Hi, next project: a telepresence robot with a video screen. Our customer leases equipment to companies, who want an absent colleague to drive round the office, stand at a desk or join a table. They'll take 200 a year, and leased units get kicked, bumped and trucked about. It carries a desktop conferencing terminal we buy in: 21.5 inch, 520 wide by 474 high, 9 kg, 12 V 60 W, VESA 100 mount. The screen has to rise at least 240 mm from seated to standing height within 10 seconds, and with it down the whole thing stays under 1.55 m. The caller also needs to look 15 degrees up and down.

It runs six hours on a charge at 150 W average, does 1 m/s, climbs a 1:12 ramp and slides sideways along a table. Keep it within 700 mm across in any direction and 100 kg. Old floors can be 10 mm out of true under it, and it must stand a 10 degree tilt with the screen up. Near people it creeps at 0.2 m/s; anyone it touches then must feel no more than 200 N, and a hand caught under the screen no more than 150 N. It must stop at stairs, and the stop button has to work without software. The lessor's technician changes batteries, wheel drives and damaged panels on site with hand tools.

Aim for a build cost of 14,000 euros, and keep all tooling under 80,000. We have our own assembly hall and a small machine shop, and the usual subcontractors for castings, boards, plastics of every sort, sheet metal, machining, printing, composites and finishing.

# The design

## What tall, narrow and heavy means

The machine comes to 84.4 kg, or 828 N. With the head raised I estimate the centre of mass at 0.48 m. That makes the wheelbase, the brakes and the height of every heavy piece one problem. Steel therefore goes into the floor plate, batteries and motors sit just above it, and most of what stands above is aluminium or thin plastic.

The load cases are:

- **Ramp:** 828/12 = 69 N, plus 42 N to accelerate at 0.5 m/s² and about 40 N of drag, gives 151 N.
- **Push at 1.3 m:** it tips at 828 × 0.153/1.3 = 97 N at most.
- **Touching a person** at 0.2 m/s.
- **A hand under the descending screen.**

## Choices that shape the machine

| Question | Taken | Alternative | Why it loses |
|---|---|---|---|
| Sideways travel | four omni wheels on the diagonals, 216 mm from the centre | two driven wheels and castors | can't slide along a table |
| Number of wheels | four, 153 mm from centre to tipping line | three on the same circle | 108 mm to the line: tips at 108/484 = 0.22 g, and 69 N at 1.3 m lifts a wheel |
| Uneven floor | rear pair on a rocker | rigid frame | a 10 mm twist leaves a wheel in the air |
| Raising the screen | carriage on a fixed spine | telescopic column under the screen | no fixed place up high for stop button and radio |
| Lift drive | self-locking screw | belt | needs a brake to hold the head |
| Large shells | vacuum-formed halves | injection moulding | large moulds would eat the tooling budget at 200 a year |

## Wheels that push in any direction

Straight ahead, four wheels at 45 degrees share the force: 151/2.83 = 53 N each, or 4.0 N m on a 75 mm radius. On a diagonal only two wheels pull, and each needs 5.7 N m. A 150 W gear motor at 25:1 gives 7 N m rated and 12 peak. At 1 m/s on the diagonal a wheel turns at 127 rpm; the drive reaches 140. The jaw coupling is rated at 12 N m.

Two 6004 bearings, centred at 200 and 218 mm, straddle the wheel's middle at 216 mm. The wheel's weight therefore stays off the gearbox. They sit in the nose of a milled housing, inside the dished wheel.

The spring brakes give 0.2 × 25/0.075 = 67 N per wheel, 189 N in all. With gear drag I expect about 0.25 g; with the full 40 N of drag it would be 0.28 g. Brakes half as strong again would tip the robot.

## Keeping four wheels down

Both rear drives stand on one 10 mm steel plate that pivots on a 12 mm pin. It swings 2.1 degrees each way, which covers 11 mm of floor twist across the 305 mm track. Two spring plungers hold it level. Each is preloaded with (56 − 38) × 6.7 = 120 N, at 132 mm from the middle, so the rocker stays put up to 16 N m. On a 10 mm twist the lightest wheel keeps about 135 N.

## A skin that is the bumper

Skirt and sloping cover float on four rubber buffers, 2.1 N/mm each in shear. After 3 mm, plunger switches open the stop circuit directly. Relay and brakes take 30 ms, or 6 mm at 0.2 m/s. Stopping on a diagonal takes about 11.5 mm more. That is 20.5 mm of the 21 mm available, where the buffers push with 4 × 2.1 × 21 = 176 N.

A cliff sensor sits 272 mm out on each axle. Driving straight, it is 31 mm ahead of where the wheel touches the floor. Drop sensors at the sides and rear, and a depth camera ahead, let the controller slow down earlier.

## Lifting the screen without crushing a hand

The spine is a 100 × 60 mm aluminium extrusion. A plate on its front carries two size 15 rails for the carriage, and two arms reach through slots in the tower to a VESA 100 plate. The terminal hangs in front of the tower, so it sinks until its top is 31 mm above the tower's.

The moving head weighs about 12.8 kg, or 125 N. A Tr16 × 4 screw needs about 0.2 N m to lift it. The 60 W motor gives 0.24 N m, times 4 in its gearbox. At 40 mm/s the 245 mm stroke takes 6.1 s.

The carriage only rests on the nut. A caught hand bears the head's weight and not the screw's force, while the nut runs on down and a switch stops it. Shoulder screws limit the lift-off to 20 mm.

Two feet on the carriage stop the lowered terminal at least 48 mm above the shoulder. 25 mm lower, the gap would be 23 to 30 mm, narrow enough to trap fingers. The controller lowers the head at 15 mm/s: a hand that yields 1 mm per 75 N then feels about 140 N for an instant at first contact, where 40 mm/s would give about 165 N.

The camera tilts 20 degrees each way on a small servo: about 0.005 N m needed, 0.02 rated.

## Pieces, materials and processes

| Pieces | Material | Process | What it asks |
|---|---|---|---|
| Chassis, tail, rocker | mild steel, 10 mm | laser, jig drilling | flat parts, threads through the plate |
| Tabs, gussets, brackets, handles, straps | mild steel, 2 to 4 mm | laser, bending | few bends |
| Deck, lift plate, carriage, mounting plate | aluminium 6061, 8 to 10 mm | laser, jig drilling | accurate holes left to the jig |
| Housings, rocker block and yoke, lift blocks | aluminium 6061 | milling | pilot and bearing seat in one set-up |
| Shafts, plungers, posts | steel C45; posts aluminium | turning | plain diameters |
| Spine | aluminium 6063 | extrusion | one section throughout |
| Skirt, cover, bell, waist, tower | ABS, 3 mm | vacuum forming | draft, open halves |
| Hatch, sill, bezel, 20 shell clips | ABS | injection moulding | small tools, draft |
| Hangers, cover clips, vent panel, camera pod, plug cover | PA12 | powder printing | no tool |
| Light deck, windows | acrylic | routing, laser | flat sheet |

Terminal, gear motors, omni wheels, rails, screw, sensors, computer and batteries are bought.

## Power, stopping and cables

Three packs of 25.2 V and 15 Ah hold 1134 Wh, or 7.6 h at 150 W. With a fifth lost, 1134 × 0.8/150 = 6.05 h remain; 13 Ah packs would fall short of six hours once they had lost more than 8%. Two packs would last 5.0 h. Each stop-button channel cuts drive power and brake supply through relays. The brakes close without firmware, and the call goes on.

Cables rise beside the spine. On each side a loop rolls between two plastic cheeks on a 51 mm radius as the head moves.

## Building it and opening it again

Drives go on the chassis and rocker first, then bumper tabs, posts, deck and spine. Light deck, rim, boards and rings follow. The lift is built on the bench and screwed on whole. Batteries, skirt, cover, tower, terminal and the remaining shells finish it.

For service, the vent panel and cover halves pull off, and four screws free the skirt. A battery then slides out after two screws. With the chassis on a block, a tab comes off after two screws and its drive after four: 4 mm up off its dowels, then outward.

The light deck is made in halves, slotted for its posts and tied together by two steel straps. In one piece, it could be changed only by stripping the column. With the cover off, either half draws out sideways after two screws.

## Check against the brief

| Target | Verdict |
|---|---|
| Terminal, VESA 100 | met: four M4 screws on a 100 mm square; with scanner and radio it draws 73 W from a 100 W converter |
| 240 mm rise in 10 s | met: 245 mm in 6.1 s between the buffers; the limit sensors act 2 mm before each, which leaves at least 241 mm |
| Under 1.55 m lowered | met: 1.43 m with the camera tilted up |
| Camera 15 degrees each way | met: 20 |
| 700 mm across | met: 623 mm over the corners, 693 mm once wheels and bumper move out |
| 100 kg | met as drawn: 84.4 kg; the wider base and added sensors must still be weighed against the 15.6 kg left |
| Six hours at 150 W | met by capacity: 7.6 h with new packs, 6.05 h with a fifth lost; with under 1% in hand there, a run on aged packs must confirm it |
| 1 m/s, 1:12 ramp, sideways | met: 5.7 of 7 N m on the worst heading |
| 10 mm floor error | met: 11 mm |
| 10 degree tilt | to be tested; about 15 expected |
| 200 N at 0.2 m/s | missed for now: 176 N calculated, but on a diagonal only half a millimetre short of the bumper's hard stop; the longer travel must be tested |
| 150 N on a hand | to be tested; 125 N at rest, and about 140 N for an instant at first contact, lowering at 15 mm/s |
| Stops at stairs | missed at full speed, which relies on sensors that aren't safety-rated; to be tested at 0.2 m/s |
| Stop without software | met: either of the button's two channels alone cuts drive power and brake supply through relays |
| Site service, hand tools | met, but a battery change means removing cover and skirt, and a new light deck means removing the cover |
| 14,000 euros, 80,000 tooling | not costed; formed shells, laser-cut plates and bought drives serve it, but pieces, assembly and every mould must be priced at 200 a year before release |
| Kicked, bumped and trucked about | bumps missed, see below; kicks and transport not shown: skirt, hangers and buffers need a kick test, and a crate with tie-downs must be designed, then shaken with the robot in it |

These weak spots can't stay. Standing up to a bump is missed: at most 97 N at 1.3 m tips it, and about 83 N sideways. The wheels must move out from 216 to 246 mm, which raises these to 111 and 97 N; a push test must show whether that's enough. Chassis, rocker, deck and the base's shells have to be laid out anew for it. Sideways, the brakes' 0.25 g is close to the estimated 0.27 g at which it tips, and full drag would pass that, so a hard stop with the screen up is still to be tested. That wider stance lifts 0.27 to about 0.31 g. Bumper and cliff sensors suit 0.2 m/s, not 1 m/s, so full speed relies on the other sensors seeing the hazard first. Safety-rated sensors and speed monitoring must hold it to 0.2 m/s unless floor and way are found clear; their room in the base and their cost are still to be worked out. The bumper has only half a millimetre in hand on a diagonal. It needs 26 mm of travel on 1.7 N/mm buffers, 177 N, which with the wider stance makes 693 mm across.

The model that follows doesn't have the wider stance, the longer bumper travel or the safety-rated sensors yet. We'll hold the robot back until wheels, bumper and sensors are altered, the crate is designed and the costs are worked out, and until wheels, bumper, sensors, skirt, crate, lift, packs and light deck are tested.

design.py (build123d, millimetres) builds the pieces and their assembly, and ends with product, the parts list, where each made piece names the folder of its shop programs. Its other words: bodies: what moves as one, the first standing still; joins: how the copies of a body hold; joints: a tree, each at 0 in the pose drawn; stops: copies that meet at the end of a range; couples: gears, screws, belts and cables; followers: pushed along until they touch; rolls: how it runs on the floor; springs: their two ends; cables: drawn only; order: each copy with the way it comes from, and how far; show: about six seconds of the product at work; along: threaded on before the wire is fixed; yearly: how many are made in a year; spec: the ratings, loads, sizes and flows of such a product; drives: what moves each axis; unit: two parts of one bought reducer or screw. Part 1 of 5:

FILE: design.py
import functools
import math

from build123d import *


# ---- Threads and fits
PITCH = {3: 0.5, 4: 0.7, 5: 0.8, 6: 1.0, 8: 1.25}
TAP_DRILL = {3: 2.5, 4: 3.3, 5: 4.2, 6: 5.0, 8: 6.8}
CLEAR = {3: 3.4, 4: 4.5, 5: 5.5, 6: 6.6, 8: 9.0}
SINK = {4: 9, 6: 13.5}  # ISO 10642
LEAD_IN, SLIP = 0.5, 0.2  # SLIP: the play of a spacer on its shaft
DOWEL_SLOT = 1  # of two dowels, the second sits in a slot that is this much longer than wide
DOWEL_TIGHT, SEAT_TIGHT = 0.02, 0.01  # the hole that keeps a dowel is reamed under size; a bearing's seat is k6

# ---- Base shells
WALL, BOND_LINE = 3, 0.19  # all formed shells, and the glue on them
BASE_HALF = 287.5
CORNER_RATIO, SIDE_RATIO = 0.7, 2  # radii of the base's corners and sides, over its half width
SKIRT_Z, CREASE_Z, BAND_TOP = 32, 93, 109
SKIRT_FOOT_HALF, SKIRT_EDGE_R = 284, 6
SKIRT_OPEN_HALF, SKIRT_LAP = 274, (2, 10, 26, 300)  # the strips behind the crease: thickness, below it, above it, length
HANGER_W, HANGER_T, HANGER_TOP, PILLAR_U, PILLAR_D, CONE = 90, 4, 105, 277, 10, (1, 3)  # the cone over a bumper switch: radius of its flat, height
HANGER_STEP = 6  # the buffers shorten as they lean, so the shelf is stepped up over the switch and passes above its released plunger
COVER_Z, COVER_TOP, COVER_TOP_HALF, COVER_EDGE_R, COVER_OPEN_HALF, COVER_SEAM = 111, 178, 250, 6, 226, 0.6
SKIRT_SLOPE, COVER_SLOPE = (BASE_HALF - SKIRT_FOOT_HALF) / (CREASE_Z - SKIRT_Z), (BASE_HALF - COVER_TOP_HALF) / (COVER_TOP - CREASE_Z)
REAR_PANEL_W, REAR_PANEL_R = 156, 6
VENT_W, VENT_SLOT, VENT_PITCH, VENT_SLOTS, VENT_Z = 84, 4.5, 8, 5, 142
VENT_HOLE_D, VENT_HOLE_X, VENT_CLIP_D, VENT_CLIP_X, VENT_CLIP_L, VENT_BARB = 30, 21, 10, 60, 15, 0.4  # behind the panel
GLOW_Z, GLOW_T, GLOW_HALF, GLOW_BEVEL = 181, 6, 249, 5
GLOW_SEAM, GLOW_STRAP, GLOW_STRAP_AT = 0.6, (50, 12, 2, 30), 235  # the strap: length, width, thickness, pitch of its screws; it lies outside the rim, where a driver reaches it
CORE_R, CORE_T, CORE_GAP = 163, 2, 22  # the gap, in degrees, takes the scanner
RIM_Z, RIM_T, RIM_HALF, RIM_BEVEL = 219, 6, 221, 4
WELL_R = 138  # the opening through light deck and rim

# ---- Bell, waist and tower. Rows: height on the axis, half width, depth, fullness, slope of the section
SEAM = 1
BODY_R, LIP, LIP_R = 136, 3, 6
BELL_Z, BELL_TOP = 229, 531
BELL_ROWS = [(189, 238, 238, 2.6, 0), (229, 214, 214, 2.6, 0), (269, 192, 192, 2.58, 0), (309, 173, 173, 2.5, 0), (349, 156, 156, 2.36, 0), (389, 144, 144, 2.18, 0),
             (429, 137, 137, 2.04, 0), (469, 136, 136, 2, 0), (509, 136, 136, 2, 0), (549, 136, 136, 2, 0), (589, 136, 136, 2, 0)]
HATCH_W, HATCH_Z, HATCH_EAVES, HATCH_TOP, HATCH_R, HATCH_GAP, HATCH_DRAFT_Y = 144, 336, 470, 490, 16, 0.5, 110
FINGER_W, FINGER_H, FINGER_DEEP, FINGER_DRAFT_Y = 62, 21, 14, 175
SILL_W, SILL_LAP, SILL_LEDGE, SILL_T, DRAFT = 84, 8, 10, 2.5, 1
HATCH_MAGNET, HATCH_PEGS, PEG_R, PEG_PLAY = (8, 3), [(59, 138, 349), (-59, 138, 349), (0, 127, 479)], 5.8, 0.3  # where each peg ends
WAIST_Z, WAIST_TOP = 551, 743
RING_T, RING_Z, RING_BORE_R, RING_EDGE = 10, (536, 748), 106, 1
SHOULDER_Z = 763
SHOULDER_ROWS = [(725, 136, (136, 136), 2, 0), (744, 136, (136, 136), 2, 0), (763, 136, (136, 136), 2, 0), (782, 136, (136, 136), 2, 0.03), (801, 138, (137, 139), 2.07, 0.065),
                 (820, 142, (139, 145), 2.21, 0.1), (839, 148, (143, 155), 2.4, 0.135), (858, 154, (149, 169), 2.6, 0.17)]  # depth: front, rear
TOWER_BROW, TOWER_CROWN = (1330, 154, 169, 2.6, -0.1), (1353, 154, 160, 2.6, -0.09)
TOWER_EDGE_R = 5
FACE_Y, FACE_T, FACE_W, FACE_Z, FACE_TOP = -34, 1.5, 288, 872, 1344  # the shell's front, and the black plate on it
FRONT_DRAFT = 2  # on the top of the front shell
LEDGE_Z, LEDGE_T, LEDGE_INSET = 870, 2, 9  # where the ledge's plane meets the axis
TRACK_X, TRACK_W, TRACK_SLIT, TRACK_Z, TRACK_TOP = 97, 14, 11, 884, 1320
BUTTON_Y, BUTTON_SIZE, BUTTON_HOLE = -122, (56, 24, 2.5), 8
PANEL_W, PANEL_Z, PANEL_TOP, PANEL_R, PANEL_LAP = 142, 923, 1272, 18, 10
POCKET_W, POCKET_Z, POCKET_TOP, POCKET_Y, POCKET_DRAFT, POCKET_R = 138, 983, 1069, 135, 10, 10
STOP_Z, STOP_HOLE = 1032, 22.3
TONGUE, TONGUE_Z = (60, 24, 2), (1060, 1280)  # behind the tower's seams

# ---- Sensor recess. Outlines: half width, bottom, top, fullness below and above
RECESS_Z, RECESS_Y, RECESS_T = 654, -80, 3.5
RECESS_BACK, RECESS_SLOPE, RECESS_SIDE = (142, 86, 10), 31, 27
BEZEL_FOOT, BEZEL_LIP = (112, 558, 740, 4.2, 3.2), (94, 572, 736, 3.8, 3.1)
BEZEL_CROWN_Y, BEZEL_CROWN_R, BEZEL_SEAT_R = -141, 174, BODY_R + BOND_LINE
WAIST_WINDOW = (184, 164, 50)
PANE_T, FRONT_PANE, SLOPE_PANE, SLOPE_PANE_AT = 2, (117, 58, 8), (116, 38, 12), 27

# ---- Terminal and camera, with the lift raised
STROKE = 245  # lowered, the terminal stays at least 48 above the shoulder, so that no finger is trapped
HEAD_W, HEAD_H, HEAD_T, HEAD_Y, HEAD_Z = 520, 474, 38, -100, 1155
STRIP_TOP, GRILLE_TOP, CHIN_TOP, SCREEN_TOP, SCREEN_W, TRIM_T = 20, 143, 174, 443, 478, 14
INFRARED_X, INFRARED_H, CALL_LAMP_X, CALL_LAMP_D = (-80, -42), 9, -48, 5
VESA, VESA_Z = 100, 1450  # VESA MIS-D 100, M4
POD_R, POD_Y, POD_Z, POD_FRONT, POD_BALL, POD_WALL, TILT = 18.5, -78, 1645.5, -26, 20.5, 2, 20
LENS_RING_L, LENS_RING_BORE, LENS_RING_MOUTH, LENS_RING_LIP = 7, 34, 26, 1.8
STALK_Y, STALK_T, STALK_Z, STALK_SCREW_Z = -57, 6, 1430, (1555, 1600)
SERVO = ((-8, 8), (-5, 15), (-4.2, 4.2))  # about the tilt axis
SERVO_PLUG, SERVO_PLUG_Z, GROOVE_X, GROOVE_DEEP = (10, 3, 9), 1410, 9, 3.5  # the stalk has a groove for the servo's wires, and one for the camera's lead

# ---- Wheel drives; u runs out along an axle, v across it
WHEEL_R, WHEEL_U, WHEEL_ANGLES = 75, 216, (225, 315, 45, 135)  # the front pair first
ROLLER_R, ROLLERS, ROLLER_ROW, ROLLER_L = 11, 8, 11.5, 38
GEAR_RATIO, GEAR_D, GEAR_L, GEAR_FLANGE, GEAR_PCD, GEAR_PILOT = 25, 52, 50, (58, 8), 70, 36
MOTOR_L, BRAKE_L, ENCODER_L = 48, 18, 11
BRAKE_TORQUE = 0.2  # N m at the motor: the four stop the robot at 0.25 g; it tips at 0.29 g ahead and, with the rocker on its stop, 0.27 g sideways
HOUSING_U, HOUSING_L, HOUSING_HALF, NOSE_L, NOSE_D = 150, 40, 32, 38, 58
FOOT_HALF, FOOT_T, FOOT_V, FOOT_SCREWS, DOWEL_D, DOWEL_L, DOWEL_PROUD = 50, 12, 42, (10, 30), 5, 12, 4
WHEEL_BEARING, BEARING_U, BEARING_GAP = (20, 42, 12), 194, 6  # 6004-2RS
WHEEL_CLIP = (44.5, 1.85, 1.75)  # DIN 472 for 42: groove, its width, ring
HUB_U, HUB_END, WHEEL_WASHER = 224, 244, (30, 4)
STUB_D, STUB_U, COLLAR_D, COLLAR_U = 14, 176, 26, 190
COUPLING_D, COUPLING_U, COUPLING_HUB, COUPLING_JAW, COUPLING_FLOAT = 32, 154, 14, 8, 1
WHEEL_KEY, STUB_KEY = (6, 14, 3.5, 234), (5, 12, 3, 183)  # DIN 6885 A: width, length, keyway depth, middle

# ---- Chassis, rocker and deck
CHASSIS_Z, CHASSIS_T, CHASSIS_HALF = 35, 10, 252
CHASSIS_TOP = CHASSIS_Z + CHASSIS_T
WHEEL_SLOT = (191, 72)  # from u, half width; it is open to the outside
ROCKER_Y, ROCKER_HALF, ROCKER_PAD, ROCKER_GAP = 141, 25, (140, 190, 52), 3
SCREW_RELIEF, INLET = (20, 66), (20, 6, 100, 10)  # the inlet: pitch, slots, length, width
PIVOT_Z, PIVOT_D, PIVOT_L, BUSH = 60, 12, 90, (14, 12, 20, 1)  # bush: outside, length, flange, its thickness
PIVOT_BLOCK, YOKE, ROCKER_LIFT, YOKE_PLAY = (60, 52, 28), (60, 94, 39), 1.1, 0.4
BLOCK_SCREWS, YOKE_SCREWS = (40, 30), (40, 76)
PLUNGER_AT, PLUNGER_STROKE, PLUNGER_D, PLUNGER_FOOT, PLUNGER_WASHER = (170, -16), 6, 16, (26, 5, 100), (6.4, 18, 1.6)  # the foot: diameter, height, radius of its dome
ROCKER_SPRING = (2.5, 24, 6, 56)  # wire, outside, active coils, free length: 6.7 N/mm, 120 N as fitted
DECK_Z, DECK_T, DECK_HALF, DECK_NOTCH = 150, 10, 233, (184, 48)
DECK_TOP = DECK_Z + DECK_T
POST_D, POST_X, POST_Y = 20, 76, (-206, 0, 206)
BATTERY, BATTERY_AT, BATTERY_ANGLES, BATTERY_PLAY, GUIDE_U = (122, 110, 93), 171, (0, 180, 270), 0.5, 160
BATTERY_FIXINGS, BATTERY_TAP, BATTERY_SLOTS = (15, 25), 8, (32, 3, 96, 22)  # two M4 inserts in its outer end: v, height; under it: pitch, slots, length, width
PLUG_BODY, PLUG_EAR, PLUG_NOSE, PLUG_PIN, PLUG_PIN_V = (14, 40, 34), 26, (8, 20, 12), (5, 14), 15  # the plug that a battery slides on to
HANDLE_W, HANDLE_LEGS, HANDLE_T, HANDLE_SCREW = 60, (18, 36), 2, (11.5, 22)
TAB_T, TAB_U, TAB_HALF, TAB_GAP, TAB_SCREW, TAB_SPACER = 4, 228, 98, (252, 78), (238, 88), (6.4, 12, 10)  # the gap takes the wheel: to u, half width
BUFFER, BUFFER_AT = (15, 30, 1.5, 5), (274, 30)  # diameter, height, plate, depth of thread
BUMPER_SWITCH, SWITCH_AT, SWITCH_NUT, SWITCH_PIN, SWITCH_GAP, SWITCH_LEAD_Z = (8, 36), (274, -30), (13, 4), (3, 10), 0.5, 73  # M8 x 1, with its plunger pressed in by a cone
BUMPER_TRAVEL = 21  # from 0.2 m/s: the switches open after 3, at 25 N; relay and brakes take 30 ms, or 6; braking on a diagonal takes 11.5; the buffers then push with 175 N
CLIFF_U, CLIFF_EAR, CLIFF_EYE = 272, 14, 10
HARNESS_D, TAB_CLIP, LANE_V, LAMP_LANE_V, LANE_CLIP_U = 8, (257, -58), 50, 36, (185, 140)  # the leads run from each tab up to the deck, and inward under it
DOCK_Y, DOCK, DOCK_EAR = 218, (70, 36), 43
LAMP, FLOOR_LAMP_AT, DECK_LAMP_AT, LAMP_HOLES, LAMP_WAY = (150, 18), 235, 214, 58, (230, 90)  # the way: where a floor lamp's lead comes up through the chassis
LAMP_PLUG, LAMP_PLUG_Z, LAMP_LEAD_D = (69, -3), 2.1, 3  # JST GH, side entry, at each end of a lamp
GROMMET, GROMMET_FLARE, GROMMET_TIGHT = (12, 15, 1), 6.5, 0.4  # where a lead bends as it leaves a plate: hole, flange, its thickness; how far into the hole the mouth flares
BEND_RATIO = 3.5  # a cable's bend radius, over its diameter
FLOOR_LAMPS, DECK_LAMPS, SHIM_T, LAMP_SPACER = (0, 180, 270), range(-45, 270, 45), 0.5, (3.2, 6, 4)  # the ring is dim at the scanner
BOARD_T, BOARD_R, BOARD_HOLE = 1.6, 2, 3.2
SCANNER_Y, SCANNER_BODY, SCANNER_EAR = -178, 50, 32
SONAR_D, SONAR_HOLE, SONAR_Z, SONAR_ANGLES = 16, 16.2, 203, [45 * k - 67.5 for k in range(8)]
DROP_SENSOR, DROP_U, DROP_EARS, DROP_WAY, DROP_ANGLES = (28, 14, 5), 200, (204, 11, 2), (191, 8), (0, 90, 180)  # under the rim; its ears: u, v, thickness; its lead's hole: u, diameter
DROP_DIP, DROP_CONE = 15, 15  # the beam clears the light deck's edge by 20 degrees, and meets the floor 850 beyond the wheels
CORE_POST_R, CORE_POST_D, POST_HOLE = 155.8, (16, 10), 11
NECK_T = 6
FAN, FAN_Y, FAN_HOLES = (80, 25), -20, 71.5
CLIP_T, CLIP_W, CLIP_REACH, CLIP_END, CLIP_BEND, CLIP_GAP = 1.2, 10, 8, 13, 1, 0.2  # P-clips; their screw and their end lie so far from the cable
CABLE_SLOT_X, CABLE_SLOT_Y, CABLE_SLOT_W, CABLE_SLOT_L, EDGE_TRIM = 106, (-112, 118), 24, (76, 106), (1, 3)  # the trim: wall, lip

# ---- Spine and what it carries
SPINE_HALF, SPINE_Y, SPINE_BACK, SPINE_TOP, SPINE_WALL, SPINE_FACE = 50, 32, 92, 1338, 6, 8
SPINE_MID = (SPINE_Y + SPINE_BACK) / 2
SPINE_PORTS = [(x, y) for x in (-40, 40) for y in (SPINE_Y + 11, SPINE_BACK - 11)]
SHEET_T, STEEL_T, BEND_R = 3, 4, 4  # aluminium sheet, and bent steel that is tapped M4
GUSSET_Y, GUSSET_TOP, GUSSET_X, GUSSET_FOOT_Y, GUSSET_SCREW_Z = -73, 470, 90, (-50, 62), (200, 280, 360, 440)
TRAY_Z, TRAY_SCREW_Z, STANDOFF_L, STANDOFF_D = 232, (265, 457), 10, 4.2
POWER_BOARD, POWER_Z, CONTROL_BOARD, CONTROL_Z, BOARD_EDGE = (170, 120), 300, (130, 80), 410, 5
COMPUTER, COMPUTER_Z, COMPUTER_SCREWS = (92, 54, 180), 350, (70, 120)
UNIT_SCREWS, UNIT_Y, DRIVE_Z, CONVERTER_Z = 80, -15, (266, 340), 420  # drives, converters and switch share one hole pattern
NETWORK_Z, RESERVE_Z, SHUNT_Z, LIFT_DRIVE_Z, RADIO_Z, RADIO_SCREWS = 280, 450, 640, 920, 1215, 150
SERVICE_W, SERVICE_Z, SERVICE_LEGS, SERVICE_T, SERVICE_SWITCH = 84, 375, (39, 25), 2, (20, 114)
BULKHEAD_R, BULKHEAD_T, STUD_R, STUD_ANGLE, BELL_STUD = 126, 4, 116, -18, (188, -30)  # the studs are the heads of M4 screws
STUD_D, BARB, BARB_Y, JAW, SPRING_L, FORK_H, WEB_T, CLIP_PAD, CLIP_PLAY = 7, 0.8, 2.45, 2.6, 14, 7, 3, (30, 20, 2.5), 0.5  # the shells' clips
BELL_PAD = (11, 11)  # the inner rear corner of the bell clip's pad
LUG_ANGLE, LUG_D, LUG_H, LUG_PAD, INSERT = 75, 12, 16, (30, 16, 3), (5, 6)
BRACKET_W, BRACKET_LEGS, BRACKET_SCREWS, BRACKET_TAPS = 40, (34, 46), (20, 37), ((70, 51), (70, 73))
DEPTH_CAMERA, DEPTH_BACK, CHEEK_SCREW_Z = (100, 20), 19, (632, 676)
REAR_POST_X, CLIP_Z = 40, (860, 1100)

# ---- Lift
PLATE_Y, PLATE_Z, PLATE_TOP, PLATE_SCREW_X, PLATE_SCREW_Z = 24, 796, SPINE_TOP, 18, (900, 1030, 1130, 1290)  # level with the spine, so that the lifting eyes screw home
RAIL_X, RAIL_L, RAIL_Z, RAIL_PITCH, RAIL_H, RAIL_HOLES = 70, 460, 1096, 60, 28, 8  # size 15
SLIDER_Z, SLIDER_HOLES = (1186, 1274), 26
CARRIAGE_HALF, CARRIAGE_T, CARRIAGE_Z, CARRIAGE_TOP, CARRIAGE_FOOT = 106, 10, 1155, 1305, (14, 25)  # the foot: width, length
CARRIAGE_Y = PLATE_Y - RAIL_H - CARRIAGE_T
ARM_T, ARM_Z, ARM_L, ARM_REAR_SCREWS, ARM_FRONT_SCREWS = 8, 1225, 120, (-52, -8, 36), (-36, 8, 52)
LEAD_Z, LEAD_D, LEAD_BUSH, LEAD_THROAT = 1294, 5, (9, 13, 2), 6  # the terminal's cables; the bush: body, flange, its thickness
LEAD_SLOT, CABLE_BAY, PLUG_WELL = (18, 1285, 1320), (212, 1280, 11), (72, 19)  # in the mounting plate: width, from, to; in the terminal's back: width, from, depth; width, depth
SOCKET_X, SOCKET_Y, SOCKET_Z, SOCKET_DEEP, USB_AT, USB_SHELL, USB_BODY = 14, -61, 1392, 9, (-20, 1416), (8.3, 2.5, 6.5), (12, 8, 6)  # USB type C
PLUG_WINDOW, PLUG_COVER_T, PLUG_COVER_GAP, PLUG_COVER_SCREW = (80, 1356, 1440, 6), 2.5, 0.3, (31, 1428)  # width, from, to, radius
LOOP_Y, LOOP_CLIP_Z, LOOP_POST_L, LOOP_POST_Z = 113, (1065, 1195), (10, 50, 15), (845, 1070)  # the cable loops: their fixed leg, their fixed and moving clips, and their standoffs
LOOP_CHEEK, LOOP_CHEEK_CUT, LOOP_CHEEK_T = (20, 112, 832, 1080), (40, 60), 2  # from y, to y, from z, to z; the corner that clears the shoulder
MOUNT_Y, MOUNT_T, MOUNT_W, MOUNT_Z, MOUNT_TOP, MOUNT_EDGE = -51, 10, 230, 1165, 1534, 1
MOUNT_WINDOW = (130, 1195, 1270, 15)  # it and the lead slots stay below the tower's top, so that no edge shears past a finger there
SCREW_Y, SCREW_D, LEAD = 6, 16, 4  # Tr16 x 4
NUT_Z, NUT_D, NUT_BORE, NUT_FLANGE, NUT_HOLES, NUT_BLOCK, NUT_EAR, NUT_SCREW_X = 1215, 26, 26.5, (48, 30, 10), 18, (48, 36, 30), (80, 8), 32
NUT_BOLT, NUT_TAP, LIFT_OFF, LIFT_SWITCH_D, LIFT_SWITCH_AT = (6, 5, 9.5), 12, 20, 5, (-15, 11)  # ISO 7379: shoulder, thread, its length
LIFT_BEARING, LIFT_CLIP = (10, 26, 8), (27.2, 1.3, 1.2)  # 6000-2RS; DIN 472 for 26
END_BLOCK, END_Z, END_SEAT, END_BORE, END_GROOVE, END_SCREW_X, BUFFER_X = (80, 26), (880, 1310), 20.5, 22, 3.1, 26, 32
END_DOWEL, END_DOWEL_X = (4, 16), 35
LIFT_MOTOR_Z, LIFT_MOTOR_D, LIFT_PILOT, LIFT_PCD, MOTOR_PLATE = PLATE_Z, 42, 25, 35, (68, 12)
LIFT_COUPLING_Z, LIFT_COUPLING_L, LIFT_COLLAR = 813, 28, (14, 8)
LIMIT_X, LIMIT_SCREWS, LIMIT_WAY_X, LIMIT_LEAD_D = 33, 20, 54, 3  # the way: where a sensor's lead passes the lift plate, between rail blocks and spine
FACE_POST_X, FACE_POST_Z = 122, (1175, 1320)


LOW = (Align.CENTER, Align.CENTER, Align.MIN)
HIGH = (Align.CENTER, Align.CENTER, Align.MAX)
FRONT, REAR = -1, 1
UP, DOWN, AHEAD, BACK, LEFT, RIGHT = (0, 0, 1), (0, 0, -1), (0, -1, 0), (0, 1, 0), (-1, 0, 0), (1, 0, 0)


def sin(degrees):
    return math.sin(math.radians(degrees))


def cos(degrees):
    return math.cos(math.radians(degrees))


def tan(degrees):
    return math.tan(math.radians(degrees))


def turned(point, degrees):
    x, y = point
    return x * cos(degrees) - y * sin(degrees), x * sin(degrees) + y * cos(degrees)


def both(*points):
    """The points and their mirror images in x."""
    return [(s * p[0], *p[1:]) for p in points for s in (1, -1)]


def facing(point, way):
    """A place at the point, with its z along the way."""
    return Location(Plane(origin=point, z_dir=way))


def around(angles, x, y, z):
    """A place, turned about z by each of the angles."""
    return [Rot(0, 0, a) * Pos(x, y, z) for a in angles]


def upright(y):
    """A sketch plane at y with the robot's x and z; it extrudes toward the front."""
    return Plane.XZ.offset(-y)


def block(x, y, z):
    """A box between the three pairs of coordinates."""
    return Solid.make_box(abs(x[1] - x[0]), abs(y[1] - y[0]), abs(z[1] - z[0]), Plane((min(x), min(y), min(z))))


def rod(d, z0, z1):
    return Solid.make_cylinder(d / 2, z1 - z0, Plane.XY.offset(z0))


def lathed(profile):
    """A solid of revolution about z from (radius, height) corners."""
    return Solid.revolve(Face(Wire.make_polygon([(r, 0, z) for r, z in profile])), 360, Axis.Z)


def tapped(size, depth):
    """A blind tapped hole down from z = 0, drilled four pitches deeper."""
    end = -depth - 4 * PITCH[size]
    return lathed([(0, 0), (size / 2, 0), (size / 2, -depth), (TAP_DRILL[size] / 2, -depth), (TAP_DRILL[size] / 2, end), (0, end)])


def plan(half, z=0, inset=0):
    """The base's outline: four flat arcs and four corner arcs."""
    side, corner = SIDE_RATIO * half, CORNER_RATIO * half
    back = side - half
    centre = (math.sqrt(2 * (side - corner) ** 2 - back ** 2) - back) / 2
    reach = (side - inset) / (side - corner)
    a, b = centre * reach, (centre + back) * reach - back
    diagonal = centre + (corner - inset) * cos(45)
    arcs = [((b, -a), (half - inset, 0), (b, a)), ((b, a), (diagonal, diagonal), (a, b))]
    return Wire([Edge.make_three_point_arc(*[(*turned(p, turn), z) for p in arc]) for turn in (0, 90, 180, 270) for arc in arcs])


def slope_half(z):
    return BASE_HALF - (z - CREASE_Z) * COVER_SLOPE


def slope_body(z0, z1, wall=0):
    """The sloping part of the base between two heights, or the room inside it."""
    return Solid.make_loft([plan(slope_half(z), z, wall * math.hypot(1, COVER_SLOPE)) for z in (z0, z1)], ruled=True)


def skirt_half(z):
    return SKIRT_FOOT_HALF + (z - SKIRT_Z) * SKIRT_SLOPE


def skirt_body(z0, z1, wall=0):
    return Solid.make_loft([plan(skirt_half(z), z, wall) for z in (z0, z1)], ruled=True)


def half_curve(row, side):
    """Half of a section, from +x round the front or rear to -x. Full sections lean in a little from the seam, for draft."""
    z, a, b, n, slope = row
    lean = 0.06 * (n - 2) * b
    points = []
    for k in range(17):
        c, s = cos(k * 180 / 16), abs(sin(k * 180 / 16))
        r = (abs(c) ** n + s ** n) ** (-1 / n)
        y = side * b * r * s
        points.append(Vector((a - lean * r * s) * r * c, y, z + slope * y))
    ways = [Vector(-lean, way * side * b, way * side * b * slope) * (math.pi / 16) for way in (1, -1)]
    return Edge.make_spline(points, ways, parameters=list(range(17)), scale=False)


def half_section(row, side, past):
    """The half section, closed a distance past the seam."""
    z, a, _, _, slope = row
    y = -side * past
    corners = [(-a, 0, z), (-a - past * tan(3), y, z + slope * y), (a + past * tan(3), y, z + slope * y), (a, 0, z)]
    return Wire([half_curve(row, side), *(Edge.make_line(p, q) for p, q in zip(corners, corners[1:]))])


def fuller(n, a, wall):
    """The fullness of a section's inside, so that its wall is as thick in the corners as at the sides."""
    return n + 2 * wall / a * n * n * (1 - 2 ** (1 / n - 0.5))


def inside(rows, wall):
    """The rows of the room behind a wall."""
    out = []
    for k, (z, a, b, n, slope) in enumerate(rows):
        p, q = rows[max(k - 1, 0)], rows[min(k + 1, len(rows) - 1)]
        across, deep = (wall * math.hypot(1, (q[i] - p[i]) / (q[0] - p[0])) for i in (1, 2))
        out.append((z, a - across, b - deep, fuller(n, a, wall), slope))
    return out


def half_body(rows, side, past, ruled=False):
    return Solid.make_loft([half_section(row, side, past) for row in rows], ruled)


def turned_in(body, z, way, wall):
    """A shell's body, with its edge turned in at z; way is +1 at a top edge and -1 at a bottom edge."""
    r, corner = BODY_R - LIP - wall * math.sqrt(2), z - way * (LIP + wall * tan(22.5))
    with BuildPart() as shell:
        add(body)
        add(lathed([(0, z + way * 60), (r - 60, z + way * 60), (r + 250, z - way * 250), (r + 250, z - way * 700), (0, z - way * 700)]), mode=Mode.INTERSECT)
        fillet([e for e in shell.edges() if all(abs((e @ t).Z - corner) < 1.5 for t in (0, 0.5, 1))], LIP_R - wall)
    return shell.part


def shell_room(side, z0, z1):
    """The space of a front or rear shell."""
    return block((-300, 300), (side * SEAM / 2, side * 300), (z0, z1))


@functools.cache
def bell_body(side, wall=0):
    return half_body(inside(BELL_ROWS, wall), side, 10 + wall)


@functools.cache
def bell_solid(side, wall=0):
    return turned_in(bell_body(side, wall), BELL_TOP, 1, wall)


def shoulder_rows(side, wall=0):
    """The last row is the crease, where the tower's upright wall begins."""
    rows = [(z, a, b[side > 0], n, slope) for z, a, b, n, slope in SHOULDER_ROWS]
    z, a, b, n, slope = rows[-1]
    return inside(rows, wall)[:-1] + [(z + 0.2 * wall, a - wall, b - wall, fuller(n, a, wall), slope)]


def ledge_plane(drop=0):
    return Plane((0, 0, LEDGE_Z), x_dir=(1, 0, 0), z_dir=(0, -SHOULDER_ROWS[-1][4], 1)).offset(-drop)


@functools.cache
def tower_body(side, wall=0):
    """Shoulder and tower of one side, or the room inside them."""
    past, rows = 10 + wall, shoulder_rows(side, wall)
    crease = rows[-1]
    if side == REAR:
        brow, crown = ((z - down * wall, a - wall, b - back * wall, fuller(n, a, wall), slope) for (z, a, b, n, slope), down, back in ((TOWER_BROW, 0.2, 1), (TOWER_CROWN, 1, 0.7)))
        with BuildPart() as upper:
            add(half_body([crease, brow, crown], side, past, ruled=True))
            fillet(upper.faces().sort_by(Axis.Z)[-1].edges().sort_by(SortBy.LENGTH)[-1], TOWER_EDGE_R - wall)
    else:
        top, face_y = TOWER_CROWN[0] - wall, FACE_Y + wall
        with BuildPart() as upper:
            add(half_body([crease, (top, *crease[1:4], tan(FRONT_DRAFT))], side, past, ruled=True))
            with BuildSketch(Plane.YZ) as step:
                on_ledge = lambda y: (y, ledge_plane(wall).origin.Z + (y - ledge_plane(wall).origin.Y) * crease[4])
                Polygon(on_ledge(face_y), (face_y, top + 20), (-200, top + 20), on_ledge(-200), align=None)
                fillet(step.vertices().group_by(Axis.X)[-1].sort_by(Axis.Y)[0], TOWER_EDGE_R + wall)
            extrude(amount=200, both=True, mode=Mode.SUBTRACT)
            rim = [e for e in upper.edges() if e.center().Z > crease[0] + e.center().Y * crease[4] + 2 and e.center().Y < -5]
            fillet([e for e in rim if abs(e.center().X) > 1 or e.center().Z > top - 10 or e.center().Y < -100], TOWER_EDGE_R - wall)
    return turned_in(half_body(rows, side, past), SHOULDER_Z, -1, wall).fuse(upper.part)


@functools.cache
def waist_body(wall=0):
    r, turn = BODY_R - wall, LIP + wall * tan(22.5)
    with BuildPart() as body:
        add(lathed([(0, WAIST_Z - 40), (r - turn - 40, WAIST_Z - 40), (r, WAIST_Z + turn), (r, WAIST_TOP - turn), (r - turn - 40, WAIST_TOP + 40), (0, WAIST_TOP + 40)]))
        fillet(body.edges().filter_by(GeomType.CIRCLE).group_by(SortBy.RADIUS)[-1], LIP_R - wall)
    return body.part


def hatch_outline(grow=0):
    """The hatch seen from behind: round corners and an arched top."""
    half = HATCH_W / 2
    with BuildSketch() as outline:
        with BuildLine():
            Polyline((-half, HATCH_EAVES), (-half, HATCH_Z), (half, HATCH_Z), (half, HATCH_EAVES))
            ThreePointArc((half, HATCH_EAVES), (0, HATCH_TOP), (-half, HATCH_EAVES))
        make_face()
        fillet(outline.vertices(), HATCH_R)
        if grow:
            offset(amount=grow)
    return outline.sketch


def finger_outline(grow=0):
    with BuildSketch() as outline:
        with Locations((0, HATCH_Z)):
            RectangleRounded(FINGER_W + 2 * grow, 2 * (FINGER_H + grow), FINGER_H / 2 + grow)
    return outline.sketch


def hatch_opening():
    with BuildSketch() as outline:
        add(hatch_outline(HATCH_GAP))
        add(finger_outline())
    return outline.sketch


def rear_prism(sketch, y0=60, y1=320):
    """A sketch in x and z, drawn through the rear wall."""
    return Solid.extrude(upright(y0) * sketch.faces()[0], (0, y1 - y0, 0))


def rounded(width, z0, z1, radius, x=0):
    with BuildSketch() as outline:
        with Locations((x, (z0 + z1) / 2)):
            RectangleRounded(width, z1 - z0, radius)
    return outline.sketch


@functools.cache
def panel_body(wall=0):
    """The tower's rear panel with the stop button's pocket, or the room behind it."""
    crease = shoulder_rows(REAR, WALL)[-1]
    rows = [(z, crease[1] - wall - BOND_LINE, crease[2] - wall - BOND_LINE, fuller(crease[3], crease[1], wall), 0) for z in (PANEL_Z - 50, PANEL_TOP + 50)]
    mouth, floor = crease[2] + 10, POCKET_Y - wall
    narrow = lambda y: (crease[2] - y) * tan(POCKET_DRAFT) - wall / cos(POCKET_DRAFT)
    with BuildPart() as pocket:
        for y in (floor, mouth):
            with BuildSketch(upright(y)):
                add(rounded(POCKET_W - 2 * narrow(y), POCKET_Z + narrow(y), POCKET_TOP - narrow(y), POCKET_R - narrow(y)))
        loft(ruled=True)
        fillet(pocket.edges().group_by(Axis.Y)[0], 2 + wall)
    with BuildPart() as body:
        add(half_body(rows, REAR, 1 + wall, ruled=True))
        add(pocket.part, mode=Mode.SUBTRACT)
        fillet(body.faces().sort_by(SortBy.AREA)[-1].inner_wires()[0].edges(), 4 - wall)
    return body.part


def bezel_wire(outline, y_at, shrink=0):
    """An outline of the sensor bezel, laid on a surface y_at(x)."""
    half, bottom, top, n_low, n_high = outline
    points = []
    for k in range(40):
        c, s = cos(9 * k), sin(9 * k)
        n, high = (n_high, top - RECESS_Z) if s > 0 else (n_low, RECESS_Z - bottom)
        r = (abs(c) ** n + abs(s) ** n) ** (-1 / n)
        x = (half - shrink) * r * c
        points.append(Vector(x, y_at(x), RECESS_Z + (high - shrink) * r * s))
    return Wire([Edge.make_spline(points, periodic=True, parameters=list(range(41)))])


def funnel(wall=0):
    """The sensor recess, or its outside."""
    width, height, radius = RECESS_BACK
    with BuildPart() as body:
        for y in (RECESS_Y + wall, -150):
            run = RECESS_Y - y
            with BuildSketch(upright(y)):
                with Locations((0, RECESS_Z)):
                    RectangleRounded(width + 2 * (run * tan(RECESS_SIDE) + wall / cos(RECESS_SIDE)), height + 2 * (run * tan(RECESS_SLOPE) + wall / cos(RECESS_SLOPE)), radius + wall + run * 0.9)
        loft(ruled=True)
    return body.part


def pane_plane(which):
    """The outer face of a window: 0 the middle one, 1 the upper, -1 the lower. Its z looks out."""
    if not which:
        return Plane((0, RECESS_Y, RECESS_Z), x_dir=(1, 0, 0), z_dir=AHEAD)
    origin = (0, RECESS_Y - SLOPE_PANE_AT * cos(RECESS_SLOPE), RECESS_Z + which * (RECESS_BACK[1] / 2 + SLOPE_PANE_AT * sin(RECESS_SLOPE)))
    return Plane(origin, x_dir=(1, 0, 0), z_dir=(0, -sin(RECESS_SLOPE), -which * cos(RECESS_SLOPE)))


# ---------------------------------------------------------------- Base shells

def skirt_solid(wall=0):
    with BuildPart() as body:
        add(skirt_body(SKIRT_Z + wall, CREASE_Z + 4 * wall, wall))
        fillet(body.edges().group_by(Axis.Z)[0], SKIRT_EDGE_R - wall)
    return body.part


def cover_solid(wall=0):
    with BuildPart() as body:
        add(slope_body(COVER_Z - 10 * wall, COVER_TOP - wall, wall))
        fillet(body.edges().group_by(Axis.Z)[-1], COVER_EDGE_R - wall)
    return body.part


BUFFER_POINTS, SWITCH_POINTS = ([turned(at, a) for a in WHEEL_ANGLES] for at in (BUFFER_AT, SWITCH_AT))
PILLAR_POINTS = [turned((PILLAR_U, 0), a) for a in WHEEL_ANGLES]
CORE_POINTS = [turned((CORE_POST_R, 0), a) for a in WHEEL_ANGLES]
RING_STUD, NECK_Z = turned((STUD_R, 0), STUD_ANGLE), RIM_Z + RIM_T
RING_POINTS, NECK_POINTS = ([(i * x, j * y) for i, j in ((-1, 1), (1, 1), (1, -1), (-1, -1))] for x, y in (RING_STUD, BELL_STUD))  # the front pair first
LUG_POINTS, KEY_POINTS = ([turned((STUD_R, 0), side * a) for side in (FRONT, REAR)] for a in (LUG_ANGLE, 180 - LUG_ANGLE))
VENT_WAY = (0, 1, COVER_SLOPE)
VENT_POINTS, VENT_CLIP_POINTS = (both((x, slope_half(VENT_Z) - x * x / (2 * SIDE_RATIO * slope_half(VENT_Z)), VENT_Z)) for x in (VENT_HOLE_X, VENT_CLIP_X))
TAB_Z = CHASSIS_TOP + TAB_SPACER[2]
TAB_TOP = TAB_Z + TAB_T
HANGER_Z = TAB_TOP + BUFFER[1]
SWITCH_TOP = HANGER_Z - CONE[1] - SWITCH_GAP


def make_skirt():
    """A tub without a floor. With the cover on it, it is the bumper: all of the base's outside floats on four rubber buffers."""
    with BuildPart() as skirt:
        add(skirt_solid())
        add(skirt_solid(WALL), mode=Mode.SUBTRACT)
        extrude(Face(plan(SKIRT_OPEN_HALF, SKIRT_Z)), amount=2 * WALL, both=True, mode=Mode.SUBTRACT)
    return skirt.part


def make_skirt_band():
    """The skirt above its crease, formed apart and bonded on"""
    with BuildPart() as band:
        add(slope_body(CREASE_Z + BOND_LINE, BAND_TOP))
        add(slope_body(CREASE_Z - 5, BAND_TOP + 5, WALL), mode=Mode.SUBTRACT)
    return band.part


def crease_room(wall, past):
    """The room inside the skirt and its band, about the crease."""
    _, below, above, _ = SKIRT_LAP
    low, high, inset = CREASE_Z - below - past, CREASE_Z + above + past, WALL + BOND_LINE + wall
    slant = inset * math.hypot(1, COVER_SLOPE)
    knee = CREASE_Z - (slant - inset) / (COVER_SLOPE + SKIRT_SLOPE)
    return Solid.make_loft([*[plan(skirt_half(z), z, inset) for z in (low, knee)], plan(slope_half(high), high, slant)], ruled=True)


def make_skirt_lap():
    """One of four strips that are bonded behind the crease: they locate the band and the cover on the skirt, and carry a knock across both seams"""
    thick, _, _, length = SKIRT_LAP
    with BuildPart() as lap:
        add(crease_room(0, 0))
        add(block((-length / 2, length / 2), (0, BASE_HALF), (SKIRT_Z, COVER_TOP)), mode=Mode.INTERSECT)
        add(crease_room(thick, 1), mode=Mode.SUBTRACT)
    return lap.part


def make_skirt_hanger():
    """Bonded across the crease in a corner, on x. Its stepped shelf rests on a buffer, its cone, on a stem, presses a bumper switch, and its pillar carries the cover. It clears the light deck when the skirt is lifted off"""
    corner, (flat, high), half, top = Rot(0, 0, 45), CONE, HANGER_W / 2, HANGER_Z + HANGER_T
    outward, middle, raised = (0, 2 * BASE_HALF), (-HANGER_T / 2, HANGER_T / 2), HANGER_Z + HANGER_STEP
    shelf = [block(outward, (0, half), (HANGER_Z, top)), block(outward, middle, (HANGER_Z, raised + HANGER_T)), block(outward, (-half, 0), (raised, raised + HANGER_T))]
    rib = block((PILLAR_U, 2 * BASE_HALF), middle, (top, HANGER_TOP))
    with BuildPart() as hanger:
        add(corner * crease_room(0, 0))
        add(block((0, 2 * BASE_HALF), (-half, half), (SKIRT_Z, HANGER_TOP)), mode=Mode.INTERSECT)
        add(corner * crease_room(WALL, 1) - shelf - rib, mode=Mode.SUBTRACT)
        extrude(corner * Face(plan(GLOW_HALF + 1)), amount=HANGER_TOP, dir=UP, mode=Mode.SUBTRACT)
        with Locations((PILLAR_U, 0, COVER_Z)):
            Cylinder(PILLAR_D / 2, COVER_Z - top, align=HIGH)
            Cylinder(INSERT[0] / 2, INSERT[1], align=HIGH, mode=Mode.SUBTRACT)
            Cylinder(CLEAR[4] / 2, COVER_Z - top - 2, align=HIGH, mode=Mode.SUBTRACT)
        with Locations((*SWITCH_AT, HANGER_Z)):
            Cone(flat, flat + high, high, align=HIGH)
            Cylinder(flat + high, HANGER_STEP, align=LOW)
        with Locations((*BUFFER_AT, HANGER_Z)):
            Cylinder(CLEAR[4] / 2, HANGER_T, align=LOW, mode=Mode.SUBTRACT)
    return hanger.part


def make_base_cover_right():
    """The cover parts at the middle of its front, and behind the vent panel."""
    with BuildPart() as cover:
        add(cover_solid())
        split(bisect_by=Plane.YZ.offset(COVER_SEAM / 2))
        add(cover_solid(WALL), mode=Mode.SUBTRACT)
        extrude(Face(plan(COVER_OPEN_HALF, COVER_TOP)), amount=2 * WALL, both=True, mode=Mode.SUBTRACT)
        for points, d in ((VENT_POINTS, VENT_HOLE_D), (VENT_CLIP_POINTS, VENT_CLIP_D)):
            with Locations(*[facing(p, VENT_WAY) for p in points]):
                Cylinder(d / 2, 6 * WALL, mode=Mode.SUBTRACT)
    return cover.part


def make_base_cover_left():
    with BuildPart() as cover:
        add(mirror(make_base_cover_right(), Plane.YZ, mode=Mode.PRIVATE))
    return cover.part


def rear_panel_prism():
    return rear_prism(rounded(REAR_PANEL_W, SKIRT_Z + SKIRT_EDGE_R / 2, COVER_TOP - 2, REAR_PANEL_R), 200)


def vent_clip():
    """Down from the cover's outside: a collar that fills its hole, and an arrow whose two wings spring out behind the wall."""
    r, wing, hook = VENT_CLIP_D / 2, 1.1, -WALL - 0.85
    right = [(1.2, 0), (1.2, 3 - VENT_CLIP_L), (r + VENT_BARB - wing, hook), (r + VENT_BARB - wing, hook + 0.8), (r - VENT_BARB, hook + 0.8), (r + VENT_BARB, hook), (1.7, -VENT_CLIP_L)]
    with BuildPart() as clip:
        add(rod(VENT_CLIP_D - 0.4, 0.8 - WALL, 1.5))
        with BuildSketch(Plane.YZ):
            Polygon(*right, *[(-y, z) for y, z in reversed(right)], align=None)
        extrude(amount=1.5, both=True)
    return clip.part


def make_vent_panel():
    """It clips into both halves of the cover, and ties them together."""
    with BuildPart() as panel:
        add(slope_body(COVER_Z, COVER_TOP, -2.5))
        add(rear_panel_prism(), mode=Mode.INTERSECT)
        add(slope_body(COVER_Z - 5, COVER_TOP + 5, -BOND_LINE), mode=Mode.SUBTRACT)
        with BuildSketch(upright(300)):
            with Locations((0, VENT_Z)):
                with GridLocations(0, VENT_PITCH, 1, VENT_SLOTS):
                    SlotOverall(VENT_W, VENT_SLOT)
            with Locations((0, COVER_Z + 1)):
                SlotOverall(VENT_W + 2, 16)  # finger notch
        extrude(amount=100, mode=Mode.SUBTRACT)
        with Locations(*[Location(Plane(p, x_dir=RIGHT, z_dir=VENT_WAY)) for p in VENT_CLIP_POINTS]):
            add(vent_clip())
    return panel.part


def make_skirt_panel():
    def body(grow, past):
        rows = [(SKIRT_FOOT_HALF, SKIRT_Z), (BASE_HALF, CREASE_Z), (slope_half(BAND_TOP + past), BAND_TOP + past)]
        return Solid.make_loft([plan(half, z, -grow) for half, z in rows], ruled=True)

    with BuildPart() as panel:
        add(body(2.5, 0))
        add(rear_panel_prism(), mode=Mode.INTERSECT)
        add(body(BOND_LINE, 5), mode=Mode.SUBTRACT)
    return panel.part


STRAP_POINTS = both(*[(GLOW_STRAP[3] / 2, s * GLOW_STRAP_AT) for s in (1, -1)])


def make_light_deck_right():
    """Half of the opal plate under the slot, lit from below. Its slots let it draw out sideways past the core posts"""
    with BuildPart() as deck:
        extrude(Face(plan(GLOW_HALF)), amount=GLOW_T - GLOW_BEVEL, dir=UP)
        add(Solid.make_loft([plan(GLOW_HALF, GLOW_T - GLOW_BEVEL), plan(GLOW_HALF, GLOW_T, GLOW_BEVEL * tan(30))], ruled=True))
        split(bisect_by=Plane.YZ.offset(GLOW_SEAM / 2))
        with BuildSketch():
            Circle(WELL_R)
            with Locations(*[(x / 2, y) for x, y in CORE_POINTS if x > 0]):
                SlotOverall(CORE_POST_R * cos(45) + POST_HOLE, POST_HOLE)
            with Locations((0, SCANNER_Y)):
                RectangleRounded(SCANNER_BODY + 3, SCANNER_BODY + 3, 4)
            with Locations(*STRAP_POINTS):
                Circle(2)  # M4
        extrude(amount=GLOW_T, mode=Mode.SUBTRACT)
    return deck.part


def make_light_deck_left():
    with BuildPart() as deck:
        add(mirror(make_light_deck_right(), Plane.YZ, mode=Mode.PRIVATE))
    return deck.part


def make_light_strap():
    """Ties the light deck's halves together, at the front and at the rear"""
    length, width, thick, pitch = GLOW_STRAP
    with BuildPart() as strap:
        with BuildSketch():
            RectangleRounded(length, width, 3)
            holes(both((pitch / 2, 0)), CLEAR[4])
        extrude(amount=thick)
    return strap.part


DROP_POINTS, DROP_WAYS = ([turned(p, a) for a in DROP_ANGLES for p in points] for points in ([(DROP_EARS[0], s * DROP_EARS[1]) for s in (-1, 1)], [(DROP_WAY[0], 0)]))


def make_slot_core():
    with BuildPart() as core:
        with BuildSketch(Plane.XZ.rotated((0, 0, CORE_GAP / 2 - 90))):
            with Locations((CORE_R - CORE_T, GLOW_Z + GLOW_T)):
                Rectangle(CORE_T, RIM_Z - GLOW_Z - GLOW_T, align=Align.MIN)
        revolve(axis=Axis.Z, revolution_arc=360 - CORE_GAP)
        with Locations(*[facing((*turned((CORE_R, 0), a), SONAR_Z), (cos(a), sin(a), 0)) for a in SONAR_ANGLES]):
            Cylinder(SONAR_HOLE / 2, 10, mode=Mode.SUBTRACT)
    return core.part


def make_bell_rim():
    with BuildPart() as rim:
        extrude(Face(plan(RIM_HALF)), amount=RIM_T, dir=UP)
        chamfer(rim.edges().group_by(Axis.Z)[-1], RIM_BEVEL)
        with BuildSketch():
            Circle(WELL_R)
            with Locations(*CORE_POINTS):
                Circle(CLEAR[5] / 2)
            with Locations(*NECK_POINTS):
                Circle(2)  # M4
            with Locations(*DROP_POINTS):
                Circle(1.5)  # M3
            with Locations(*DROP_WAYS):
                Circle(DROP_WAY[1] / 2)
            with Locations((0, SCANNER_Y)):
                Circle(SCANNER_BODY / 2 - 1)
        extrude(amount=RIM_T, mode=Mode.SUBTRACT)
    return rim.part


def make_bell_neck():
    """Black plate on the rim. It fills the mouth of the bell, whose clips stand on it"""
    z, a, b, n, _ = inside(BELL_ROWS, WALL)[1]
    with BuildPart() as neck:
        with BuildSketch():
            add(Face(Wire([half_curve((0, a - 2, b - 2, n, 0), side) for side in (FRONT, REAR)])))
            Circle(WELL_R, mode=Mode.SUBTRACT)
            with Locations(*CORE_POINTS):
                Circle(CLEAR[5] / 2, mode=Mode.SUBTRACT)
            with Locations(*NECK_POINTS):
                Circle(CLEAR[4] / 2, mode=Mode.SUBTRACT)
            with Locations(*DROP_WAYS):
                Circle(DROP_WAY[1] / 2, mode=Mode.SUBTRACT)
            with Locations((0, SCANNER_Y)):
                Circle(SCANNER_BODY / 2 - 1, mode=Mode.SUBTRACT)
        extrude(amount=NECK_T, dir=UP)
    return neck.part


# ---------------------------------------------------------------- Bell, waist and tower shells

@functools.cache
def bell_half(side):
    with BuildPart() as shell:
        add(bell_solid(side))
        add(shell_room(side, BELL_Z, BELL_TOP), mode=Mode.INTERSECT)
        add(bell_solid(side, WALL), mode=Mode.SUBTRACT)
    return shell.part


def make_bell_front():
    with BuildPart() as shell:
        add(bell_half(FRONT))
    return shell.part


def make_bell_rear():
    with BuildPart() as shell:
        add(bell_half(REAR))
        add(rear_prism(hatch_opening()), mode=Mode.SUBTRACT)
    return shell.part

PEGS, PEG_L = [facing(p, BACK) for p in HATCH_PEGS], 20


def make_hatch():
    """Three pegs on its inside locate it in the sill, and each holds a magnet"""
    (magnet, seat), lean = HATCH_MAGNET, PEG_L * tan(DRAFT)
    r = magnet / 2 + 0.1
    with BuildPart() as pegs:
        with Locations(*PEGS):
            add(lathed([(r + 0.1, 0), (PEG_R, 0), (PEG_R + lean, PEG_L), (r - 0.6 - lean, PEG_L), (r - 0.6, seat), (r, seat)]))
        add(bell_body(REAR, WALL / 2), mode=Mode.INTERSECT)
    with BuildPart() as hatch:
        extrude(upright(HATCH_DRAFT_Y) * hatch_outline(), amount=60, dir=BACK, taper=DRAFT)
        add(bell_half(REAR), mode=Mode.INTERSECT)
        add(pegs.part)
    return hatch.part


def finger_recess(wall=0):
    """The room behind the hatch's finger notch, or its outside."""
    with BuildSketch() as outline:
        add(finger_outline(wall))
        with Locations((0, HATCH_Z + SILL_LAP / 2 + wall)):
            Rectangle(HATCH_W, HATCH_W, align=(Align.CENTER, Align.MIN), mode=Mode.SUBTRACT)
        fillet(outline.vertices().group_by(Axis.Y)[-1], 2 + wall)
    return extrude(upright(FINGER_DRAFT_Y) * outline.sketch, amount=50, dir=AHEAD, taper=DRAFT, mode=Mode.PRIVATE) - bell_body(REAR, FINGER_DEEP + wall)


def peg_cup(wall=0):
    """The room for a peg and a magnet, or its outside."""
    (magnet, seat), cup = HATCH_MAGNET, PEG_R + PEG_PLAY + wall
    foot = [(0, -seat - wall), (cup - (seat + wall) * tan(DRAFT), -seat - wall)] if wall else [(0, -seat), (magnet / 2 + 0.1, -seat), (magnet / 2 + 0.1, 0), (cup, 0)]
    return lathed([*foot, (cup + PEG_L * tan(DRAFT), PEG_L), (0, PEG_L)])


def sill_rooms(wall=0):
    return [finger_recess(wall), *[peg_cup(wall).moved(place) for place in PEGS]]


def make_hatch_sill():
    """A frame, bonded behind the hatch's opening: a ledge all round, the finger recess, and a cup with a magnet for each peg."""
    with BuildSketch() as frame:
        add([hatch_outline(SILL_LAP), rounded(SILL_W, HATCH_Z - FINGER_H - SILL_LAP, HATCH_Z, 6)])
        add(hatch_outline(-SILL_LEDGE), mode=Mode.SUBTRACT)
    outsides, rooms = sill_rooms(SILL_T), sill_rooms()
    with BuildPart() as sill:
        add(rear_prism(frame.sketch))
        add(bell_body(REAR, WALL + SILL_T), mode=Mode.SUBTRACT)
        add(outsides)
        add(rooms, mode=Mode.SUBTRACT)
        add(bell_body(REAR, WALL), mode=Mode.INTERSECT)
    return sill.part


def make_bell_lug():
    """Bonded inside the top of a bell half, and screwed to the lower ring from above. Down from its top, with the robot's axis at the origin"""
    (width, high, thick), seat, drop = LUG_PAD, BODY_R - WALL - BOND_LINE, LUG_H / 2
    with BuildPart() as lug:
        with BuildSketch(Plane.XY.offset(-drop)):
            Circle(seat)
            Circle(seat - thick, mode=Mode.SUBTRACT)
            Rectangle(BODY_R, width, align=(Align.MIN, Align.CENTER), mode=Mode.INTERSECT)
        extrude(amount=-high)
        add(block((STUD_R, seat - thick / 2), (1 - LUG_D / 2, LUG_D / 2 - 1), (-LUG_H, -drop)))
        with Locations((STUD_R, 0)):
            Cylinder(LUG_D / 2, LUG_H, align=HIGH)
        chamfer(lug.edges().group_by(Axis.Z)[-1], 1)
        with Locations((STUD_R, 0)):
            Cylinder(INSERT[0] / 2, INSERT[1], align=HIGH, mode=Mode.SUBTRACT)
            Cylinder(CLEAR[4] / 2, LUG_H, align=HIGH, mode=Mode.SUBTRACT)
    return lug.part


def waist_window():
    width, height, radius = WAIST_WINDOW
    return rounded(width, RECESS_Z - height / 2, RECESS_Z + height / 2, radius)


def make_waist_rear():
    with BuildPart() as shell:
        add(waist_body())
        add(shell_room(REAR, WAIST_Z, WAIST_TOP), mode=Mode.INTERSECT)
        add(waist_body(WALL), mode=Mode.SUBTRACT)
    return shell.part


def make_waist_front():
    with BuildPart() as shell:
        add(waist_body())
        add(shell_room(FRONT, WAIST_Z, WAIST_TOP), mode=Mode.INTERSECT)
        add(waist_body(WALL), mode=Mode.SUBTRACT)
        with BuildSketch(upright(-60)):
            add(waist_window())
        extrude(amount=100, mode=Mode.SUBTRACT)
    return shell.part


PANES = ((0, FRONT_PANE), (1, SLOPE_PANE), (-1, SLOPE_PANE))


def pane_seat(which, size, rise=4):
    """The room of a window, drawn out toward the front."""
    width, height, radius = size
    run = rise / tan(RECESS_SLOPE - DRAFT) * abs(which)
    with BuildPart() as seat:
        for z, grow, more in ((0, 0.4, 0), (rise, 0.6, run)):
            with BuildSketch(pane_plane(which).offset(z - PANE_T)):
                with Locations((0, which * more / 2)):
                    RectangleRounded(width + 2 * grow, height + 2 * grow + more, radius + grow)
        loft(ruled=True)
    return seat.part


def pane_opening(which, size, depth=2):
    """The opening behind a window, drawn out toward the rear."""
    width, height, radius = size
    run = depth / tan(RECESS_SLOPE - DRAFT) * abs(which)
    with BuildPart() as opening:
        for z, grow, more in ((0, -4, 0), (-depth, -3.9, run)):
            with BuildSketch(pane_plane(which).offset(z - PANE_T)):
                with Locations((0, -which * more / 2)):
                    RectangleRounded(width + 2 * grow, height + 2 * grow + more, radius + grow)
        loft(ruled=True)
    return opening.part


def bezel_lip(wall=0):
    """The mound that rises from the waist, or the room inside it."""
    on_waist = lambda x: -math.sqrt((BODY_R + 1.5 - wall) ** 2 - x * x)
    on_crown = lambda x: BEZEL_CROWN_Y + BEZEL_CROWN_R - math.sqrt((BEZEL_CROWN_R - wall) ** 2 - x * x)
    rows = [(BEZEL_FOOT, lambda x: -60 + wall, 0.7 * wall), (BEZEL_FOOT, on_waist, wall), (BEZEL_LIP, on_crown, 0.7 * wall), (BEZEL_LIP, on_crown, 14), (BEZEL_LIP, lambda x: -95 + wall, 50)]
    return Solid.make_loft([bezel_wire(*row) for row in rows], ruled=True)


def make_sensor_bezel():
    """A hollow lip, and the recess with its three window seats."""
    with BuildPart() as bezel:
        add(bezel_lip())
        add(rod(2 * BEZEL_SEAT_R, WAIST_Z - 10, WAIST_TOP + 10) - funnel(RECESS_T), mode=Mode.SUBTRACT)
        add(bezel_lip(WALL) - funnel(RECESS_T), mode=Mode.SUBTRACT)
        add(funnel(), mode=Mode.SUBTRACT)
        for which, size in PANES:
            add([pane_seat(which, size), pane_opening(which, size)], mode=Mode.SUBTRACT)
    return bezel.part


def pane(size):
    with BuildPart() as window:
        with BuildSketch():
            RectangleRounded(*size)
        extrude(amount=PANE_T)
    return window.part


def make_front_window():
    return pane(FRONT_PANE)


def make_slope_window():
    return pane(SLOPE_PANE)


def make_bright_ring():
    with BuildPart() as ring:
        with BuildSketch():
            Circle(BODY_R)
            Circle(RING_BORE_R, mode=Mode.SUBTRACT)
            with Locations(*RING_POINTS, *KEY_POINTS):
                Circle(2, mode=Mode.SUBTRACT)  # M4
            with Locations(*LUG_POINTS):
                Circle(CLEAR[4] / 2, mode=Mode.SUBTRACT)
        extrude(amount=RING_T)
        chamfer(ring.edges().filter_by(GeomType.CIRCLE).group_by(SortBy.RADIUS)[-1], RING_EDGE)
    return ring.part


def clip_fork():
    """About its stud, open toward +y: a stiff jaw and floor take a hand's push, and a spring arm keeps the shell on with a barb, whose back slopes at 45 degrees."""
    r = STUD_D / 2 + 0.05
    out, root, slit = r + JAW, BARB_Y - SPRING_L, 1.4 - r
    with BuildPart() as fork:
        with BuildSketch(Plane.XY.offset(FORK_H)) as outline:
            Polygon((r, -r), (r, 4), (r + 1, 6), (out, 6), (out, root - JAW), (-out, root - JAW), (-out, 6), (-r - 1, 6), (r - STUD_D + BARB, BARB_Y), (-r, BARB_Y - BARB - 0.1), (-r, root), (slit, root), (slit, -r), align=None)
            with Locations((r, root)):
                Rectangle(r - slit - JAW, -root - r - JAW, align=(Align.MAX, Align.MIN), mode=Mode.SUBTRACT)
            fillet([v for v in outline.vertices() if v.Y < 0 or v.Y > 5], 0.45)
        extrude(amount=FORK_H, dir=DOWN, taper=0.6)
    return fork.part


def clip_web(*corners):
    """Roofs the fork, but for its spring arm, and reaches out to the corners."""
    r = STUD_D / 2 + 0.05
    back = BARB_Y - SPRING_L - JAW
    with BuildPart() as web:
        with BuildSketch(Plane.XY.offset(FORK_H)):
            Polygon((r + JAW, 6), (1.4 - r, 6), (1.4 - r, back), (r + JAW, back), *corners, align=None)
        extrude(amount=WEB_T, dir=UP, taper=DRAFT)
    return web.part


def make_shell_clip_right():
    """Bonded inside a round shell, near its seam, while it sits on a dummy of the rings. It snaps round a screw's head on a ring"""
    width, high, thick = CLIP_PAD
    seat = BODY_R - WALL - BOND_LINE
    on_wall = lambda r, along: tuple(a - b for a, b in zip(turned((math.sqrt(r * r - along * along), along), STUD_ANGLE), RING_STUD))

    def pad(z, less):
        arcs = [[(*on_wall(r, k * (width / 2 - less)), z) for k in (-1, 0, 1)] for r in (seat - less, seat - thick + less)]
        return Wire([*(Edge.make_three_point_arc(*a) for a in arcs), *(Edge.make_line(arcs[0][k], arcs[1][k]) for k in (0, 2))])

    with BuildPart() as clip:
        add(clip_fork())
        add(clip_web(*[on_wall(seat - 1, k * (width / 2 - 2)) for k in (-1, 1)]))
        add(Solid.make_loft([pad(FORK_H, 0), pad(FORK_H + high, high * tan(DRAFT))], ruled=True))
    return clip.part


def make_shell_clip_left():
    with BuildPart() as clip:
        add(mirror(make_shell_clip_right(), Plane.YZ, mode=Mode.PRIVATE))
    return clip.part


def bell_lining(gap):
    """The room inside the bell, less a gap, about the right stud."""
    return Pos(*BELL_STUD, NECK_Z + NECK_T).inverse() * bell_body(FRONT, WALL + gap)


@functools.cache
def bell_clip():
    width, _, thick = CLIP_PAD
    near, far, ends = BELL_PAD[0], BELL_PAD[0] + width, (BELL_PAD[1] - width, BELL_PAD[1])
    with BuildPart() as pad:
        with BuildSketch(Plane.XY.offset(FORK_H)):
            with Locations((near, ends[0])):
                Rectangle(width, width, align=Align.MIN)
        extrude(amount=FORK_H, dir=DOWN, taper=-DRAFT)
        add(bell_lining(thick), mode=Mode.SUBTRACT)
        add(clip_web((near, ends[0]), (far, ends[0]), (far, ends[1]), (near, ends[1])))
        add(bell_lining(0.1), mode=Mode.INTERSECT)
    return pad.part.fuse(clip_fork())
